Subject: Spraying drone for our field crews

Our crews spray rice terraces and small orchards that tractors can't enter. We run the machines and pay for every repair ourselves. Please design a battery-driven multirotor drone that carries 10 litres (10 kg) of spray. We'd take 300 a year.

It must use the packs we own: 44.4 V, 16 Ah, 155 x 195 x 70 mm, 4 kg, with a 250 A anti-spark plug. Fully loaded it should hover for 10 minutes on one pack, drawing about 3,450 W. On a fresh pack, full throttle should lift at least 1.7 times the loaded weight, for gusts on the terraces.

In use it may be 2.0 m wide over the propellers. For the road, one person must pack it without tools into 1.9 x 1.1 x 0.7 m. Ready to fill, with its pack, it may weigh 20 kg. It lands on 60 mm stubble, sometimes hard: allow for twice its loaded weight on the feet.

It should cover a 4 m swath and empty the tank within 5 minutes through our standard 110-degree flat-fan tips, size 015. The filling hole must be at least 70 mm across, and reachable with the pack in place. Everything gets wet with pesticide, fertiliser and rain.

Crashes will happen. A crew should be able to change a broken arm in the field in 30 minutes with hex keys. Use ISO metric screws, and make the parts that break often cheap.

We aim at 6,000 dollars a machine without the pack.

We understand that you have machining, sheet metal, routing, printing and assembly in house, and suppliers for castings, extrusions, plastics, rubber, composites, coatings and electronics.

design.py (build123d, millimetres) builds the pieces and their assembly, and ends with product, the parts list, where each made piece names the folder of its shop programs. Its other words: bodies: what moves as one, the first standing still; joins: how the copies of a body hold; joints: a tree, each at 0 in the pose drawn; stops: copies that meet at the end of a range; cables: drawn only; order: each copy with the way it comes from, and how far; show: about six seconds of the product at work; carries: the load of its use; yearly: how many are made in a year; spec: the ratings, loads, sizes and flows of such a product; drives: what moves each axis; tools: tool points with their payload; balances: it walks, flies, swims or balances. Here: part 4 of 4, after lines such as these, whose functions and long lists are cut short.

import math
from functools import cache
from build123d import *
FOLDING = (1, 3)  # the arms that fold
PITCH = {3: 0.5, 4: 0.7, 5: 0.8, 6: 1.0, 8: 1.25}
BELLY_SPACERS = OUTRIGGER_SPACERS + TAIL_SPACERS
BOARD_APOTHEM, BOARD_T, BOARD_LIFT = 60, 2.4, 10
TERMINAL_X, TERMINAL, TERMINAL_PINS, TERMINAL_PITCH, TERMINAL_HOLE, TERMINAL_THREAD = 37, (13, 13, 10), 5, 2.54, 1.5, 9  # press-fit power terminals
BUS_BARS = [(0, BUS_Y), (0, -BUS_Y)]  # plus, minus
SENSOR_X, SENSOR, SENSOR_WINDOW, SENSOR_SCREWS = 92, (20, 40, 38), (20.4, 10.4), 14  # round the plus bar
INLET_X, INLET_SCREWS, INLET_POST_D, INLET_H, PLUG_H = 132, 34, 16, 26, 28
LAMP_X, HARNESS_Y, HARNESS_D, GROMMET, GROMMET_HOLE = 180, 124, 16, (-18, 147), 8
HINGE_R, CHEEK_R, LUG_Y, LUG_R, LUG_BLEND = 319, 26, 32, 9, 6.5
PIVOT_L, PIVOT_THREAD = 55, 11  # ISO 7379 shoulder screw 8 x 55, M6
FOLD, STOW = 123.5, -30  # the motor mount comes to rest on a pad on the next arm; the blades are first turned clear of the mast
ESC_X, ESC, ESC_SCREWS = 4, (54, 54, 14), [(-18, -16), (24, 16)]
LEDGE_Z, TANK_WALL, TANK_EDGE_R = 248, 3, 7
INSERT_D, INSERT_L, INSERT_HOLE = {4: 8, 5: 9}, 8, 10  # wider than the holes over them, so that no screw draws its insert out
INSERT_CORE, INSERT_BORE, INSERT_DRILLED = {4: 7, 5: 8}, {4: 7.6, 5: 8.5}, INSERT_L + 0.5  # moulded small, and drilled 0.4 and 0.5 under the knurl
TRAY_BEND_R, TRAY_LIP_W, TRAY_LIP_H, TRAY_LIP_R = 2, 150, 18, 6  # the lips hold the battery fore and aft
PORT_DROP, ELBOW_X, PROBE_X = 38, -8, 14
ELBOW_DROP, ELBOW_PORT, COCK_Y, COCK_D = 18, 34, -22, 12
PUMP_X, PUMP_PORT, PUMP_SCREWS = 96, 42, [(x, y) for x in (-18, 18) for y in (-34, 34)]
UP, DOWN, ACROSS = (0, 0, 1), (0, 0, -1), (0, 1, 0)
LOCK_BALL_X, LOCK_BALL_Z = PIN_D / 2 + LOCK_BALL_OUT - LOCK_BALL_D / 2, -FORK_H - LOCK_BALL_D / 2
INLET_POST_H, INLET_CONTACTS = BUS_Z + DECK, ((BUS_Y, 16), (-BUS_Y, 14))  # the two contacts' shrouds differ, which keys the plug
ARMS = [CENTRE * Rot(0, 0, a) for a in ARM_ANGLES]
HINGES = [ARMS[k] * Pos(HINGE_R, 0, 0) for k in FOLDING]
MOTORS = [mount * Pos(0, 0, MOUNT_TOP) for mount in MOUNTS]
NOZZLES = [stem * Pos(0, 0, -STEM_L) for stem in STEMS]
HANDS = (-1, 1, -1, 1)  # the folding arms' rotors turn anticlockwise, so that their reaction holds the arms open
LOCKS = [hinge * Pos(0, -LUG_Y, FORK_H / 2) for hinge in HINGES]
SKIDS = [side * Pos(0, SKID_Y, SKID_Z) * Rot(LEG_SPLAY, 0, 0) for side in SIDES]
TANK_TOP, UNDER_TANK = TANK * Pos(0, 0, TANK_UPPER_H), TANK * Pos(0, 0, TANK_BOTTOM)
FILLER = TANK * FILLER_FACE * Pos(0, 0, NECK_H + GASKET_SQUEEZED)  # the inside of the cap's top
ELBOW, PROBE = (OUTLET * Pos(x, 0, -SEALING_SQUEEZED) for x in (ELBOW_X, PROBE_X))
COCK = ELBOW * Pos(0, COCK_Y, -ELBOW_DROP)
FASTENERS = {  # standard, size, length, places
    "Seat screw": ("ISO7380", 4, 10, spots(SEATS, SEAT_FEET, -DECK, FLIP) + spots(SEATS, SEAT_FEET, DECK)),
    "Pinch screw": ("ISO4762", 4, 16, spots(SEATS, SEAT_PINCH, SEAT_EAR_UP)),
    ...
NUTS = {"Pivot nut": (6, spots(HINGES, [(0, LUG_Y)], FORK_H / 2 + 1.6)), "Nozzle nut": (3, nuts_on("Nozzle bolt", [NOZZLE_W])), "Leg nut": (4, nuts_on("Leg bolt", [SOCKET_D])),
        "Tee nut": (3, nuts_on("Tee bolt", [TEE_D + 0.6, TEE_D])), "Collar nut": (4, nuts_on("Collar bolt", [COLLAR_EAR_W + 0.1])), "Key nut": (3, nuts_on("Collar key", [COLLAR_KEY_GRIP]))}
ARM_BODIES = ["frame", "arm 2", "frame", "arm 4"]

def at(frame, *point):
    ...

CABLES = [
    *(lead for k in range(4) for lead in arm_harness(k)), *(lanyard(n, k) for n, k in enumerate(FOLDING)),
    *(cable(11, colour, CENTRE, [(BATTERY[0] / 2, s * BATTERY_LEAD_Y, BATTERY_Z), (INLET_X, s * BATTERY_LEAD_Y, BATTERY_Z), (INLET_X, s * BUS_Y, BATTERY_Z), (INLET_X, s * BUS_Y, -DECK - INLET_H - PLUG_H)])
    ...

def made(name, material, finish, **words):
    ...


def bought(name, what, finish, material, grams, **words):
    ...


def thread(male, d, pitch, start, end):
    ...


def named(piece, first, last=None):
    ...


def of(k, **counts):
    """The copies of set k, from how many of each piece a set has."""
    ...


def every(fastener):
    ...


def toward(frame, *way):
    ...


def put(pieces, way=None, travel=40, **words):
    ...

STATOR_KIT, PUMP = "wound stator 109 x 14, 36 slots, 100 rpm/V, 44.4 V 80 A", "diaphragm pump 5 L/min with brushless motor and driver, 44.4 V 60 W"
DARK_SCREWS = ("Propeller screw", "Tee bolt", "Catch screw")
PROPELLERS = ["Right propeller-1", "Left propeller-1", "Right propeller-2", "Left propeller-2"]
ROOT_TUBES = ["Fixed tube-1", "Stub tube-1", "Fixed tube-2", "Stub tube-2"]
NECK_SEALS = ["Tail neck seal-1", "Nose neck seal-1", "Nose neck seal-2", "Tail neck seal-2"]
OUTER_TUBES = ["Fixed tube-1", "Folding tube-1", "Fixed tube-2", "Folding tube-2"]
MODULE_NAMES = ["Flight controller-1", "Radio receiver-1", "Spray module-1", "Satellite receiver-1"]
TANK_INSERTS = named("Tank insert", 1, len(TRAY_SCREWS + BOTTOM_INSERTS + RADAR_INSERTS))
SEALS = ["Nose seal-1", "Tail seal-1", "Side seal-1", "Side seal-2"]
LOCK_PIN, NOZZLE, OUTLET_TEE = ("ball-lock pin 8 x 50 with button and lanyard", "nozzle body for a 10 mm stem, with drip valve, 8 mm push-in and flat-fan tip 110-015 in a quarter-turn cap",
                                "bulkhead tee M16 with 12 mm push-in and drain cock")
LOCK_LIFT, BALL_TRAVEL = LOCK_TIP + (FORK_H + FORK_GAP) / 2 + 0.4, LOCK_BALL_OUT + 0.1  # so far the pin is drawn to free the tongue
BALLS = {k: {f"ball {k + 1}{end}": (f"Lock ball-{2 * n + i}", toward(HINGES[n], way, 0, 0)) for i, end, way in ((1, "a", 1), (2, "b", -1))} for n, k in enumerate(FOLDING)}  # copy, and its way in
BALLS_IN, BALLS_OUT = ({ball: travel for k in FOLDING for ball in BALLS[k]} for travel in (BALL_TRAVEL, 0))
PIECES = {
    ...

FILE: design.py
    **made("Power board", "FR4", "green plastic"), **made("Bus bar", "copper", "orange paint"),
    **bought("Stator core", STATOR_KIT, "steel", "electrical steel", 245), **bought("Winding", STATOR_KIT, "copper", "copper", 130),
    **bought("Magnet ring", "frameless outrunner rotor 119 x 25, 42 magnets N45SH", "#3b3c3e paint", "steel", 220),
    "Bearing outer ring": {"bought": "BEARING 6901"}, "Bearing inner ring": {"bought": "BEARING 6901"},
    **bought("Pivot bush", "plain bronze bush 8 x 10 x 12", "bronze", "phosphor bronze", 3), **bought("Friction washer", "friction washer 10.1 x 16 x 1", "#5a4632 plastic", "bakelite", 0.2),
    **bought("Pivot", "shoulder screw 8 x 55, M6", "stainless steel", "stainless steel", 28, threads=[thread(True, 6, 1, (0, 0, PIVOT_L), (0, 0, PIVOT_L + PIVOT_THREAD))]),
    **bought("Disc springs", "stack of five disc springs DIN 2093 A16, 16 x 8.2 x 0.9, free 6.25", "stainless steel", "stainless spring steel 301", 5),
    "Pivot washer": {"bought": "ISO7089 M6", "finish": "blackened steel"},
    **bought("Lock pin", LOCK_PIN, "blackened steel", "stainless steel", 34), **bought("Lock ball", LOCK_PIN, "stainless steel", "stainless steel", 0.1),
    **bought("Lead grommet", "push-in cable grommet 12 x 10", "black rubber", "rubber", 0.7), **bought("Rest pad", "adhesive bumper strip 30 x 22 x 2", "black rubber", "rubber", 1.5),
    "Mount pin": {"bought": "ISO2338 4x6"}, "Stem pin": {"bought": "ISO2338 3x6"}, "Drive pin": {"bought": "ISO2338 3x16"},
    **bought("Speed controller", "potted speed controller 12S 44.4 V 80 A with MR60 socket", "black plastic", "epoxy", 75, threads=[thread(False, 3, 0.5, (x, y, 0), (x, y, 6)) for x, y in ESC_SCREWS]),
    **bought("Phase plug", "three-pole cable plug MR60, 60 A", "yellow plastic", "PA6", 5),
    **bought("Nozzle body", NOZZLE, "black plastic", "PP", 20), **bought("Nozzle tip", NOZZLE, "green plastic", "acetal (POM)", 5),
    **bought("Hose clip", "adhesive saddle clip for 8 mm hose", "black plastic", "PA6", 1.5), **bought("Belly clip", "adhesive flat clip for 8 mm hose", "black plastic", "PA6", 1.5),
    **{name: {"bought": "large washer ISO 7093, 4.3 x 12 x 1", "finish": "stainless steel", "material": "stainless steel", "grams": 0.8} for name in ("Tray washer", "Belly washer")},
    "Tank washer": {"bought": "ISO7089 M5", "finish": "stainless steel"},
    **bought("Breather", "snap-in duckbill valve for a 6 mm hole", "black rubber", "rubber FKM", 0.5),
    **bought("Elbow seal", "sealing washer 16 x 22 x 1.5", "black rubber", "rubber FKM", 0.5), **bought("Probe seal", "sealing washer 8 x 12 x 1.5", "black rubber", "rubber FKM", 0.2),
    **{name: {"bought": f"heat-set insert M{d} x {INSERT_L}, knurl {INSERT_D[d]}, for a {INSERT_BORE[d]} hole", "finish": "brass", "material": "brass", "grams": grams, "threads": [thread(False, d, PITCH[d], (0, 0, 0), (0, 0, -INSERT_L))]}
       for name, d, grams in (("Ledge insert", 5, 3), ("Tank insert", 4, 2.5))},
    **bought("Outlet elbow", OUTLET_TEE, "blue plastic", "acetal (POM)", 20, threads=[thread(True, 16, 1.5, (0, 0, 0), (0, 0, 12))]),
    **bought("Drain cock", OUTLET_TEE, "red plastic", "acetal (POM)", 4),
    **bought("Strainer", "suction strainer 50 mesh, M16", "blue plastic", "PP", 6, threads=[thread(False, 16, 1.5, (0, 0, 0), (0, 0, 10))]),
    **bought("Level probe", "optical liquid level sensor M8, 5 V", "white plastic", "PP", 5, threads=[thread(True, 8, 0.75, (0, 0, 0), (0, 0, 10))]),
    "Probe nut": {"bought": "ISO4035 M8x0.75", "material": "stainless steel 316", "finish": "stainless steel"},  # it lies in the spray liquid
    "Aerial nut": {"bought": "ISO4035 M6"}, "Lamp nut": {"bought": "ISO4035 M12x1"},
    **bought("Pump body", PUMP, "black plastic", "PP", 270), **bought("Pump rotor", PUMP, "aluminium", "steel", 65),
    **bought("Flow meter", "turbine flow meter 0.3 to 6 L/min, 5 V", "white plastic", "acetal (POM)", 40),
    **bought("Manifold", "push-in manifold 8 mm, one inlet and four outlets", "black plastic", "acetal (POM)", 35),
    **bought("Height radar", "24 GHz height radar, CAN, 5 V 1.5 W", "dark grey plastic", "PC", 45),
    **bought("Battery", "lithium polymer battery 12S 44.4 V 16 Ah 15C with protection board and thermistor", "#8c9096 plastic", "PVC", 4000),
    **bought("Battery strap", "hook-and-loop webbing strap 20 x 650", "black fabric", "webbing", 14, flexible=True),
    **bought("Power inlet", "anti-spark panel socket, 12 mm contacts, 250 A, M6 posts", "red plastic", "PA6", 85,
             threads=[*(thread(False, 3, 0.5, (0, y, 0), (0, y, -6)) for y in (-INLET_SCREWS, INLET_SCREWS)), *(thread(False, 6, 1, (0, y, INLET_POST_H), (0, y, INLET_POST_H - TERMINAL_THREAD)) for _, y in BUS_BARS)]),
    **bought("Battery plug", "anti-spark plug, 12 mm contacts, 250 A", "red plastic", "PA6", 55),
    **bought("Board terminal", "press-fit power terminal M6, 25 pins, 250 A", "tin", "brass", 13, threads=[thread(False, 6, 1, (0, 0, TERMINAL[2]), (0, 0, TERMINAL[2] - TERMINAL_THREAD))]),
    **bought("Current sensor", "Hall current sensor 300 A, 5 V 0.1 W, window 20.4 x 10.4", "blue plastic", "PBT-GF30", 55, threads=[thread(False, 3, 0.5, (0, y, 0), (0, y, 7)) for y in (-SENSOR_SCREWS, SENSOR_SCREWS)]),
    **bought("Harness socket", "seven-pole panel socket M16, IP67, 5 A", "black plastic", "PA6", 7, threads=[thread(True, HARNESS_D, 1.5, (0, 0, 0), (0, 0, 10))]),
    **bought("Harness nut", "plastic lock nut M16 x 1.5", "black plastic", "PA6", 1.5, threads=[thread(False, HARNESS_D, 1.5, (0, 0, 0), (0, 0, 5))]),
    **bought("Harness plug", "seven-pole push-pull cable plug, IP67, 5 A", "black plastic", "PA6", 12),
    **bought("Arm fuse", "surface-mount board fuse 80 A, 75 V DC", "white plastic", "ceramic", 2),
    **bought("Arm socket", "board socket XT60PW-F, 60 A", "yellow plastic", "PA6", 4), **bought("Arm plug", "cable plug XT60-M, 60 A", "yellow plastic", "PA6", 4),
    **bought("Standoff", f"hexagon standoff M3 x {BOARD_LIFT}", "brass", "brass", 1.6, threads=[thread(False, 3, 0.5, (0, 0, 0), (0, 0, BOARD_LIFT))]),
    **bought("Flight controller", "flight controller with gyroscopes and barometer, 5 V 3 W", "aluminium", "aluminium", 55),
    **bought("Radio receiver", "2.4 GHz radio receiver, 5 V 1 W", "black plastic", "ABS", 18),
    **bought("Spray module", "spray controller, a cased board, 12 V 2 W", "dark grey plastic", "ABS", 22),
    **bought("Satellite receiver", "dual-antenna RTK satellite receiver, 5 V 2 W", "aluminium", "aluminium", 50),
    **bought("Patch antenna", "active GNSS patch antenna 54 mm", "#d8cfb8 plastic", "ceramic", 35),
    **bought("Aerial", "2.4 GHz bulkhead whip aerial", "#282b31 plastic", "TPE", 8, threads=[thread(True, 6, 1, (0, 0, 0), (0, 0, 7))]),
    **bought("Status lamp", "panel LED lamp M12, 12 V 1 W", "green plastic", "PC", 8, threads=[thread(True, 12, 1, (0, 0, 0), (0, 0, 9))]),
    **bought("Grommet", "split grommet 8 x 3", "black rubber", "rubber", 0.5), **bought("Lead bush", "oval cable grommet 24 x 10", "black rubber", "rubber", 1),
    # Every screw that ends in a tapped hole or insert carries a nylon locking patch, which its name leaves out
    **{name: {"bought": f"{standard} M{d}x{length}", "material": "stainless steel 304", "finish": "blackened steel" if name in DARK_SCREWS else "stainless steel"} for name, (standard, d, length, _) in FASTENERS.items()},
    **{name: {"bought": f"ISO10511 M{d}", "finish": "blackened steel" if name == "Pivot nut" else "stainless steel"} for name, (d, _) in NUTS.items()},
}

BODIES = {
    "frame": ["Lower plate-1"],
    **{ARM_BODIES[k]: [OUTER_TUBES[k], f"Spigot screw-{2 * n + 2}", f"Lead grommet-{2 * n + 2}", *of(n, Tongue=1, Pivot_bush=2, Friction_washer=2), *of(
        k, Motor_mount=1, Mount_pin=1, Clamp_cap=1, Mount_cover=1, Lead_bush=1, Speed_controller=1, Phase_plug=1, Nozzle_stem=1, Stem_pin=1, Nozzle_body=1, Nozzle_tip=1, Nozzle_bolt=1, Nozzle_nut=1, Hose_clip=2,
        Motor_base=1, Stator_core=1, Winding=1, Bearing_outer_ring=2, Outer_sleeve=1, Clamp_screw=4, Cover_screw=4, Controller_screw=2, Stem_screw=1, Motor_screw=4)] for n, k in enumerate(FOLDING)},
    **{f"rotor {k + 1}": [PROPELLERS[k], *of(
        k, Motor_shaft=1, Motor_bell=1, Magnet_ring=1, Drive_pin=2, Bearing_inner_ring=2, Inner_sleeve=1, Retainer=1, Retainer_screw=1, Propeller_plate=1, Propeller_screw=4)] for k in range(4)},
    **{f"lock pin {k + 1}": of(n, Lock_pin=1) for n, k in enumerate(FOLDING)},
    **{ball: [copy] for k in FOLDING for ball, (copy, _) in BALLS[k].items()},
    "drain cock": ["Drain cock-1"],
    "pump rotor": ["Pump rotor-1"],
}

# "press" on a plug is the grip of its contact springs or latch, and on a tank insert its knurl, melted into the smaller hole
# "press" on a bearing ring or bush is a K7 or k5 seat or the piece's own oversize, drawn at the nominal size
# "tie" is a hook-and-loop strap drawn tight round battery and tray, and "weld" is a spin weld
JOINS = [
    *(join for k in range(4) for n in [k + 1] for join in (
        [f"Arm seat-{n}", ROOT_TUBES[k], "clamp"], [f"Clamp cap-{n}", OUTER_TUBES[k], "clamp"], [f"Stator core-{n}", f"Motor base-{n}", "glue"],
        [f"Lead bush-{n}", f"Motor mount-{n}", "glue"], [f"Magnet ring-{n}", f"Motor bell-{n}", "glue"], [f"Motor shaft-{n}", f"Motor bell-{n}", "press"],
        *([copy, f"Motor base-{n}", "press"] for copy in of(k, Bearing_outer_ring=2)), *([copy, f"Motor shaft-{n}", "press"] for copy in of(k, Bearing_inner_ring=2)),
        *([clip, OUTER_TUBES[k], "glue"] for clip in of(k, Hose_clip=2)), [f"Belly clip-{n}", "Belly shell-1", "glue"],
        [f"Arm socket-{n}", "Power board-1", "solder"], [f"Arm fuse-{n}", "Power board-1", "solder"], [f"Arm plug-{n}", f"Arm socket-{n}", "press"],
        [f"Foot sleeve-{n}", f"Skid-{k // 2 + 1}", "press"], [f"Tank clamp-{n}", f"Leg-{n}", "clamp"], [f"Ledge insert-{n}", "Tank-1", "press"],
        [f"Mount pin-{n}", f"Motor mount-{n}", "press"], [f"Stem pin-{n}", f"Nozzle stem-{n}", "press"], *([pin, f"Motor bell-{n}", "press"] for pin in of(k, Drive_pin=2)),
        [f"Phase plug-{n}", f"Speed controller-{n}", "press"], [NECK_SEALS[k], ROOT_TUBES[k], "glue"], [f"Leg seal-{n}", "Belly shell-1", "glue"],
        [f"Module pad-{n}", "Upper plate-1", "glue"], [MODULE_NAMES[k], f"Module pad-{n}", "glue"], [SEALS[k], "Belly shell-1", "glue"])),
    *(join for n in (1, 2) for join in (
        [f"Fork-{n}", f"Stub tube-{n}", "glue"], [f"Tongue-{n}", f"Folding tube-{n}", "glue"], *([bush, f"Tongue-{n}", "press"] for bush in of(n - 1, Pivot_bush=2)),
        [f"Mast-{n}", f"Mast foot-{n}", "glue"], [f"Dome base-{n}", f"Mast-{n}", "glue"], [f"Patch antenna-{n}", f"Dome base-{n}", "glue"], [f"Dome-{n}", f"Dome base-{n}", "glue"],
        [f"Battery pad-{n}", "Battery tray-1", "glue"], [f"Lip pad-{n}", "Battery tray-1", "glue"], [f"Battery strap-{n}", "Battery-1", "tie"], [f"Grommet-{n}", "Belly shell-1", "snap"],
        *([washer, f"Tongue-{n}", "glue"] for washer in of(n - 1, Friction_washer=2)), [f"Lead grommet-{2 * n - 1}", f"Fork-{n}", "glue"], [f"Lead grommet-{2 * n}", f"Tongue-{n}", "glue"],
        [f"Rest pad-{n}", f"Fixed tube-{3 - n}", "glue"], [f"Mast foot-{n}", f"Outrigger-{n}", "glue"], [f"Board terminal-{n}", "Power board-1", "press"], [f"Harness plug-{n}", f"Harness socket-{n}", "press"])),
    ["Filler neck-1", "Tank-1", "weld"], ["Tank neck-1", "Tank-1", "weld"], ["Inlet seal-1", "Belly shell-1", "glue"],
    *([insert, "Tank-1", "press"] for insert in TANK_INSERTS),
    ["Nose spine-1", "Canopy-1", "glue"], ["Tail spine-1", "Canopy-1", "glue"], ["Battery plug-1", "Power inlet-1", "press"], ["Breather-1", "Filler cap-1", "snap"],
]

JOINTS = [
    *(joint for n, (k, hinge) in enumerate(zip(FOLDING, HINGES)) for joint in (
        {"name": f"lock {k + 1}", "type": "slide", "on": "frame", "moves": f"lock pin {k + 1}", "at": LOCKS[n].position, "axis": UP, "range": [0, LOCK_LIFT], "comes_out": True, "holds_by": "hand",
         "after": dict.fromkeys(BALLS[k], BALL_TRAVEL)},
        *({"name": ball, "type": "slide", "on": f"lock pin {k + 1}", "moves": ball, "at": at(LOCKS[n], 0, 0, LOCK_BALL_Z), "axis": way, "range": [0, BALL_TRAVEL]} for ball, (_, way) in BALLS[k].items()),
        {"name": f"fold {k + 1}", "type": "hinge", "on": "frame", "moves": ARM_BODIES[k], "at": at(hinge, 0, LUG_Y, 0), "axis": UP, "range": [0, FOLD], "after": {f"lock {k + 1}": LOCK_LIFT, f"rotor {k + 1}": STOW},
         "holds_by": [f"Friction washer-{2 * n + 1}", f"Fork-{n + 1}"]})),
    *({"name": f"rotor {k + 1}", "type": "hinge", "on": ARM_BODIES[k], "moves": f"rotor {k + 1}", "at": MOTORS[k].position, "axis": (0, 0, hand)} for k, hand in enumerate(HANDS)),
    {"name": "pump", "type": "hinge", "on": "frame", "moves": "pump rotor", "at": at(UNDER_TANK, PUMP_X, 0, -PORT_DROP), "axis": (1, 0, 0)},
    {"name": "drain", "type": "hinge", "on": "frame", "moves": "drain cock", "at": COCK.position, "axis": DOWN, "holds_by": ["Drain cock-1", "Outlet elbow-1"]},
]

def arm_steps(k):
    """Bell, motor and nozzle cover are built aside, then the arm from them."""
    n, out, back = k + 1, toward(ARMS[k], 1, 0, 0), toward(ARMS[k], -1, 0, 0)
    upper, lower = ([f"Bearing outer ring-{i}", f"Bearing inner ring-{i}"] for i in (2 * k + 1, 2 * k + 2))
    h = k // 2 + 1
    hinge = [
        {"group": f"stub {n}", "steps": [put(f"Fork-{h}"), put(f"Stub tube-{h}", back, 60), put([f"Spigot screw-{2 * h - 1}", f"Lead grommet-{2 * h - 1}"], DOWN)]},
        {"group": f"tongue {n}", "steps": [
            put(f"Tongue-{h}"), put(f"Pivot bush-{2 * h - 1}", DOWN), put(f"Pivot bush-{2 * h}", UP), put(f"Friction washer-{2 * h - 1}", DOWN), put(f"Friction washer-{2 * h}", UP),
            put(OUTER_TUBES[k], out, 60), put([f"Spigot screw-{2 * h}", f"Lead grommet-{2 * h}"], DOWN)]},
        {"group": f"pivot {n}", "steps": [put(f"Pivot-{h}"), put(f"Disc springs-{h}", UP, 70)]},
        {"group": f"hinge {n}", "steps": [put(f"@stub {n}"), put(f"@tongue {n}", out, 60), put(f"@pivot {n}", DOWN, 70), put(f"Pivot washer-{h}", UP), put(f"Pivot nut-{h}", UP)]},
    ] if k in FOLDING else []
    if hinge:  # the lock pin's button is held, so that its balls pass the bores
        root = [put(of(h - 1, Lock_pin=1, Lock_ball=2)), put(f"@hinge {n}", DOWN, 70, aside={copy: [BALL_TRAVEL * v for v in way] for copy, way in BALLS[k].values()})]
    else:
        root = [put(OUTER_TUBES[k]), put(f"Rest pad-{3 - h}", toward(ARMS[k], 0, -1, 0))]
    side = toward(NOZZLES[k], 0, 1, 0)
    return [
        {"group": f"bell {n}", "steps": [put(f"Motor bell-{n}"), put(of(k, Drive_pin=2), UP), put(f"Motor shaft-{n}", UP, 50), put(f"Magnet ring-{n}", DOWN)]},
        {"group": f"motor {n}", "steps": [
            put(f"Motor base-{n}"), put(upper, DOWN), put(f"Outer sleeve-{n}", DOWN), put([f"Stator core-{n}", f"Winding-{n}"], UP), put(f"@bell {n}", UP, 50),
            put(f"Inner sleeve-{n}", DOWN), put(lower, DOWN), put(f"Retainer-{n}", DOWN), put(f"Retainer screw-{n}", DOWN)]},
        {"group": f"stem {n}", "steps": [
            put(f"Nozzle stem-{n}"), put(f"Stem pin-{n}", UP), put(of(k, Nozzle_body=1, Nozzle_tip=1), DOWN), put(f"Nozzle bolt-{n}", side), put(f"Nozzle nut-{n}", toward(NOZZLES[k], 0, -1, 0))]},
        {"group": f"cover {n}", "steps": [
            put(f"Mount cover-{n}"), put(f"Speed controller-{n}", UP), put(of(k, Controller_screw=2), DOWN), put(f"@stem {n}", DOWN), put(f"Stem screw-{n}", UP), put(f"Phase plug-{n}", out, 15)]},
        {"group": f"pod {n}", "steps": [put(f"Motor mount-{n}"), put(f"Mount pin-{n}", UP), put(f"@motor {n}", UP), put(of(k, Motor_screw=4, Lead_bush=1), DOWN)]},
        *hinge,
        {"group": f"arm {n}", "steps": [
            *root, put(NECK_SEALS[k], back, 150), put(f"@pod {n}", UP), put(f"Clamp cap-{n}", DOWN), put(of(k, Clamp_screw=4), DOWN), put(f"@cover {n}", DOWN), put(of(k, Cover_screw=4), DOWN),
            put(of(k, Hose_clip=2), DOWN)]},
    ]


def gear_steps(s):
    """One skid with its two legs."""
    way = lambda *v: toward(SKIDS[s], *v)
    tees, ends = of(s, Tee=2), (way(-1, 0, 0), way(1, 0, 0))
    return {"group": f"gear {s + 1}", "steps": [
        put(f"Skid-{s + 1}"), put(tees[0], ends[0], 200), put(tees[1], ends[1], 200), put(of(s, Leg=2), way(0, 0, 1)), put(of(s, Tee_bolt=4), way(0, 1, 0)), put(of(s, Tee_nut=4), way(0, -1, 0)),
        put(f"Foot sleeve-{2 * s + 1}", ends[1], 120), put(f"Foot sleeve-{2 * s + 2}", ends[0], 120), put(of(s, Tank_clamp=2), way(0, 0, 1), 240),
        put(of(s, Collar_key=2), ends[1]), put(of(s, Key_nut=2), ends[0], 15), put(of(s, Collar_bolt=2), ends[1], 25), put(of(s, Collar_nut=2), ends[0], 15)]}


def mast_steps(n):
    return {"group": f"mast {n}", "steps": [
        put(f"Outrigger-{n}"), put(f"Mast foot-{n}", UP), put(of(n - 1, Foot_screw=3), UP), put(f"Mast-{n}", UP), put(f"Dome base-{n}", UP), put(f"Patch antenna-{n}", UP), put(f"Dome-{n}", UP)]}


ORDER = [
    *(step for k in range(4) for step in arm_steps(k)), gear_steps(0), gear_steps(1), mast_steps(1), mast_steps(2),
    {"group": "board", "steps": [put("Power board-1"), put(named("Arm socket", 1, 4) + named("Arm fuse", 1, 4) + named("Board terminal", 1, 2), UP)]},
    {"group": "outlet", "steps": [
        put("Outlet plate-1"), put("Outlet cap-1", DOWN), put(["Elbow seal-1", "Probe seal-1"], DOWN), put("Level probe-1", DOWN), put("Probe nut-1", UP), put(["Outlet elbow-1", "Drain cock-1"], DOWN),
        put("Strainer-1", UP), put("Cap gasket-1", UP, 50)]},
    {"group": "filler", "steps": [put("Filler cap-1"), put("Filler gasket-1", toward(FILLER, 0, 0, -1)), put("Breather-1", toward(FILLER, 0, 0, 1))]},
    {"group": "tank", "steps": [
        put("Tank-1"), put(TANK_INSERTS[:4], UP), put(named("Ledge insert", 1, 4) + TANK_INSERTS[4:], DOWN), put("Filler neck-1", toward(FILLER, 0, 0, 1)), put("Tank neck-1", DOWN),
        put("@outlet", DOWN, 50), put(["Pump body-1", "Pump rotor-1"], DOWN), put(["Flow meter-1", "Manifold-1", "Height radar-1"], DOWN), put(every("Pump screw"), DOWN, 70),
        put("Battery tray-1", UP), put(named("Tray washer", 1, 4), UP), put(every("Tray screw"), UP), put(named("Battery pad", 1, 2) + named("Lip pad", 1, 2), UP), put("@filler", toward(FILLER, 0, 0, 1))]},
    {"group": "belly", "steps": [
        put("Belly shell-1"), put(named("Aerial", 1, 2) + named("Harness socket", 1, 2) + ["Status lamp-1"], DOWN), put(named("Aerial nut", 1, 2) + named("Harness nut", 1, 2) + ["Lamp nut-1"], UP),
        put(named("Grommet", 1, 2) + named("Belly clip", 1, 4), DOWN), put(SEALS, UP)]},
    {"group": "canopy", "steps": [put("Canopy-1"), put(["Nose spine-1", "Tail spine-1"], UP)]},
    put("Lower plate-1"),
    put(named("Leg socket", 1, 4) + named("Belly spacer", 1, len(BELLY_SPACERS)) + ["Power inlet-1"], DOWN), put(every("Socket screw") + every("Inlet screw"), UP),
    put(named("Arm seat", 1, 4) + named("Spacer", 1, 4) + named("Side post", 1, 2) + named("Standoff", 1, 4) + ["Current sensor-1"], UP),
    put(named("Seat screw", 1, 16) + named("Plate screw", 1, 6) + named("Board screw", 1, 4) + every("Sensor screw"), DOWN),
    put("@board", UP), put(named("Board screw", 5, 8), UP), put("Bus bar-1", path=[(0, 0, 1), (130, 0, 0)]), put("Bus bar-2", UP), put(every("Bus screw"), UP),
    *(step for k in range(4) for out in [toward(ARMS[k], 1, 0, 0)] for step in (put(f"@arm {k + 1}", out, 80), put(f"Arm plug-{k + 1}", out, 15))),
    put(every("Key screw"), DOWN), put(every("Pinch screw"), UP), put("Upper plate-1", UP), put(named("Seat screw", 17, 32) + named("Plate screw", 7, 12), UP),
    put(named("Module pad", 1, 4), UP), put(MODULE_NAMES, UP),
    put("@belly", DOWN, 90), put(named("Belly washer", 1, 2), DOWN), put(every("Belly screw"), DOWN),
    put("Inlet seal-1", DOWN), *(put(of(s, Leg_seal=2), toward(SKIDS[s], 0, 0, -1)) for s in (0, 1)), put("@mast 1", ACROSS, 120), put("@mast 2", (0, -1, 0), 120), put(every("Outrigger screw"), DOWN),
    *(put(f"@gear {s + 1}", toward(SKIDS[s], 0, 0, -1), 60) for s in (0, 1)),
    *(step for k, place in enumerate(FASTENERS["Leg bolt"][3]) for step in (put(f"Leg bolt-{k + 1}", toward(place, 0, 0, 1)), put(f"Leg nut-{k + 1}", toward(place, 0, 0, -1), 15))),
    put("@tank", (-1, 0, 0), 450), put(named("Tank washer", 1, 4), DOWN), put(every("Tank screw"), DOWN), put(named("Harness plug", 1, 2), DOWN, 15),
    put("@canopy", UP, 60), put("Catch-1", ACROSS, 20), put("Catch-2", (0, -1, 0), 20), put("Catch screw-1", ACROSS), put("Catch screw-2", (0, -1, 0)),
    put(PROPELLERS, UP), put(named("Propeller plate", 1, 4), UP), put(every("Propeller screw"), UP),
    put("Battery-1", path=[(0, 0, TRAY_LIP_H), (320, 0, 0)]), put(named("Battery strap", 1, 2), in_place="threaded"), put("Battery plug-1", DOWN, 20),
]

product = {
    "name": "Crop-spraying quadcopter, 10 litres",
    "yearly": 300,
    "pieces": PIECES,
    "bodies": BODIES,
    "joins": JOINS,
    "joints": JOINTS,
    "stops": [stop for n, k in enumerate(FOLDING) for stop in (
        {"joint": f"fold {k + 1}", "at": 0, "between": [f"Tongue-{n + 1}", f"Fork-{n + 1}"]},
        {"joint": f"fold {k + 1}", "at": FOLD, "between": [f"Motor mount-{k + 1}", f"Rest pad-{n + 1}"]})],
    "drives": [  # 0.095 N m an ampere: 35 A continuous, 60 A for seconds, 4400 rpm unloaded at 44.4 V; hover asks 2.6 N m, full throttle 5.4
        *({"joint": f"rotor {n}", "by": [f"Stator core-{n}", f"Magnet ring-{n}"], "rated": 3.3, "peak": 5.7, "speed": 4400 * 6} for n in (1, 2, 3, 4)),
        {"joint": "pump", "by": ["Pump body-1", "Pump rotor-1"], "rated": 0.15, "peak": 0.3, "speed": 3000 * 6}],
    "tools": [{"on": "Tank-1", "at": (0, 0, LEDGE_Z - 20), "payload_kg": 10}],
    "balances": True,
    # 44.4 V (50.4 full), 78 A in hover, 140 A continuous, 240 A for seconds: battery, 4 AWG pair, 250 A anti-spark plug (the hard stop; the radio disarms the motors), two bus bars, power board.
    #   Each rotor: an 80 A fuse on the board, XT60 and a 12 AWG pair to its 80 A controller, an MR60 and three phase leads to the winding, and a throttle lead from the flight controller.
    #   Pump, 1.4 A behind a 5 A fuse: XT30, harness plug and a twin lead to its own driver, and a speed lead from the spray module.
    # 5 V, 3 A, from the power board: current sensor, flight controller, and over its leads the radio receiver (two aerials), satellite receiver (two antennas) and height radar.
    #   The gauge lead brings the flight controller the pack's voltage (divided by 16) and current; it warns at 43.2 V or 70 % drawn, and lands at 42 V or 82 %.
    #   The flight controller is also set to hold the machine under a low ceiling and inside a fence; both are to be tested over empty ground.
    # 12 V, 3 A, from the power board: spray module, and over its leads the flow meter, level probe and status lamp.
    # The board's small plugs all differ: JST XH with two poles for 5 V, three for the gauge and four for the current sensor, and JST VH for 12 V.
    # The two harness plugs take no harm from a swap. Poles 1 to 7 on the pump's side: 44.4 V, 0 V, 5 V, flow pulses, pump speed, signal 0 V, no contact;
    #   on the other: no contact, 0 V, 5 V, level signal, CAN high, CAN low, the radar's 5 V.
    # Liquid: sump, strainer and tee by 12 mm hose to the pump, then by 8 mm hose to flow meter and manifold, and under each arm to a drip valve and tip.
    "cables": CABLES,
    "order": ORDER,
    "show": [
        {"move": BALLS_IN, "seconds": 0.1},
        {"move": {"lock 2": LOCK_LIFT, "lock 4": LOCK_LIFT, "rotor 2": STOW, "rotor 4": STOW}, "seconds": 0.4},
        {"move": {"fold 2": FOLD, "fold 4": FOLD}, "seconds": 1},
        {"move": {"fold 2": 0, "fold 4": 0}, "seconds": 1},
        {"move": {"lock 2": 0, "lock 4": 0}, "seconds": 0.4},
        {"move": BALLS_OUT, "seconds": 0.1},
        {"move": {f"rotor {n}": 420 for n in (1, 2, 3, 4)}, "seconds": 1},
        {"move": {"pump": 1800} | {f"rotor {n}": 2300 for n in (1, 2, 3, 4)}, "seconds": 2.5, "steady": True}],
    "carries": [{"on": ["Tank-1"], "newtons": 100}],
    "spec": {
        "grams": 15200,
        "volts": 44.4, "watts": 3450, "run_hours": 0.17,
        "loads": [{"on": "Motor mount-2", "newtons": 145, "way": UP}],  # one rotor at full throttle
        "flows": [{"of": "water", "bar": 0, "in": at(FILLER, 0, 0, -14), "out": at(ELBOW, 0, ELBOW_PORT - 6, -ELBOW_DROP), "bore": 1.5},  # on from the tee it runs in hoses
                  {"of": "water", "bar": 0, "in": at(FILLER, 0, 0, -14), "out": at(COCK, 0, -24, 0), "open": {"drain": 90}, "shut": {"drain": 0}, "bore": 1.5}]},
}
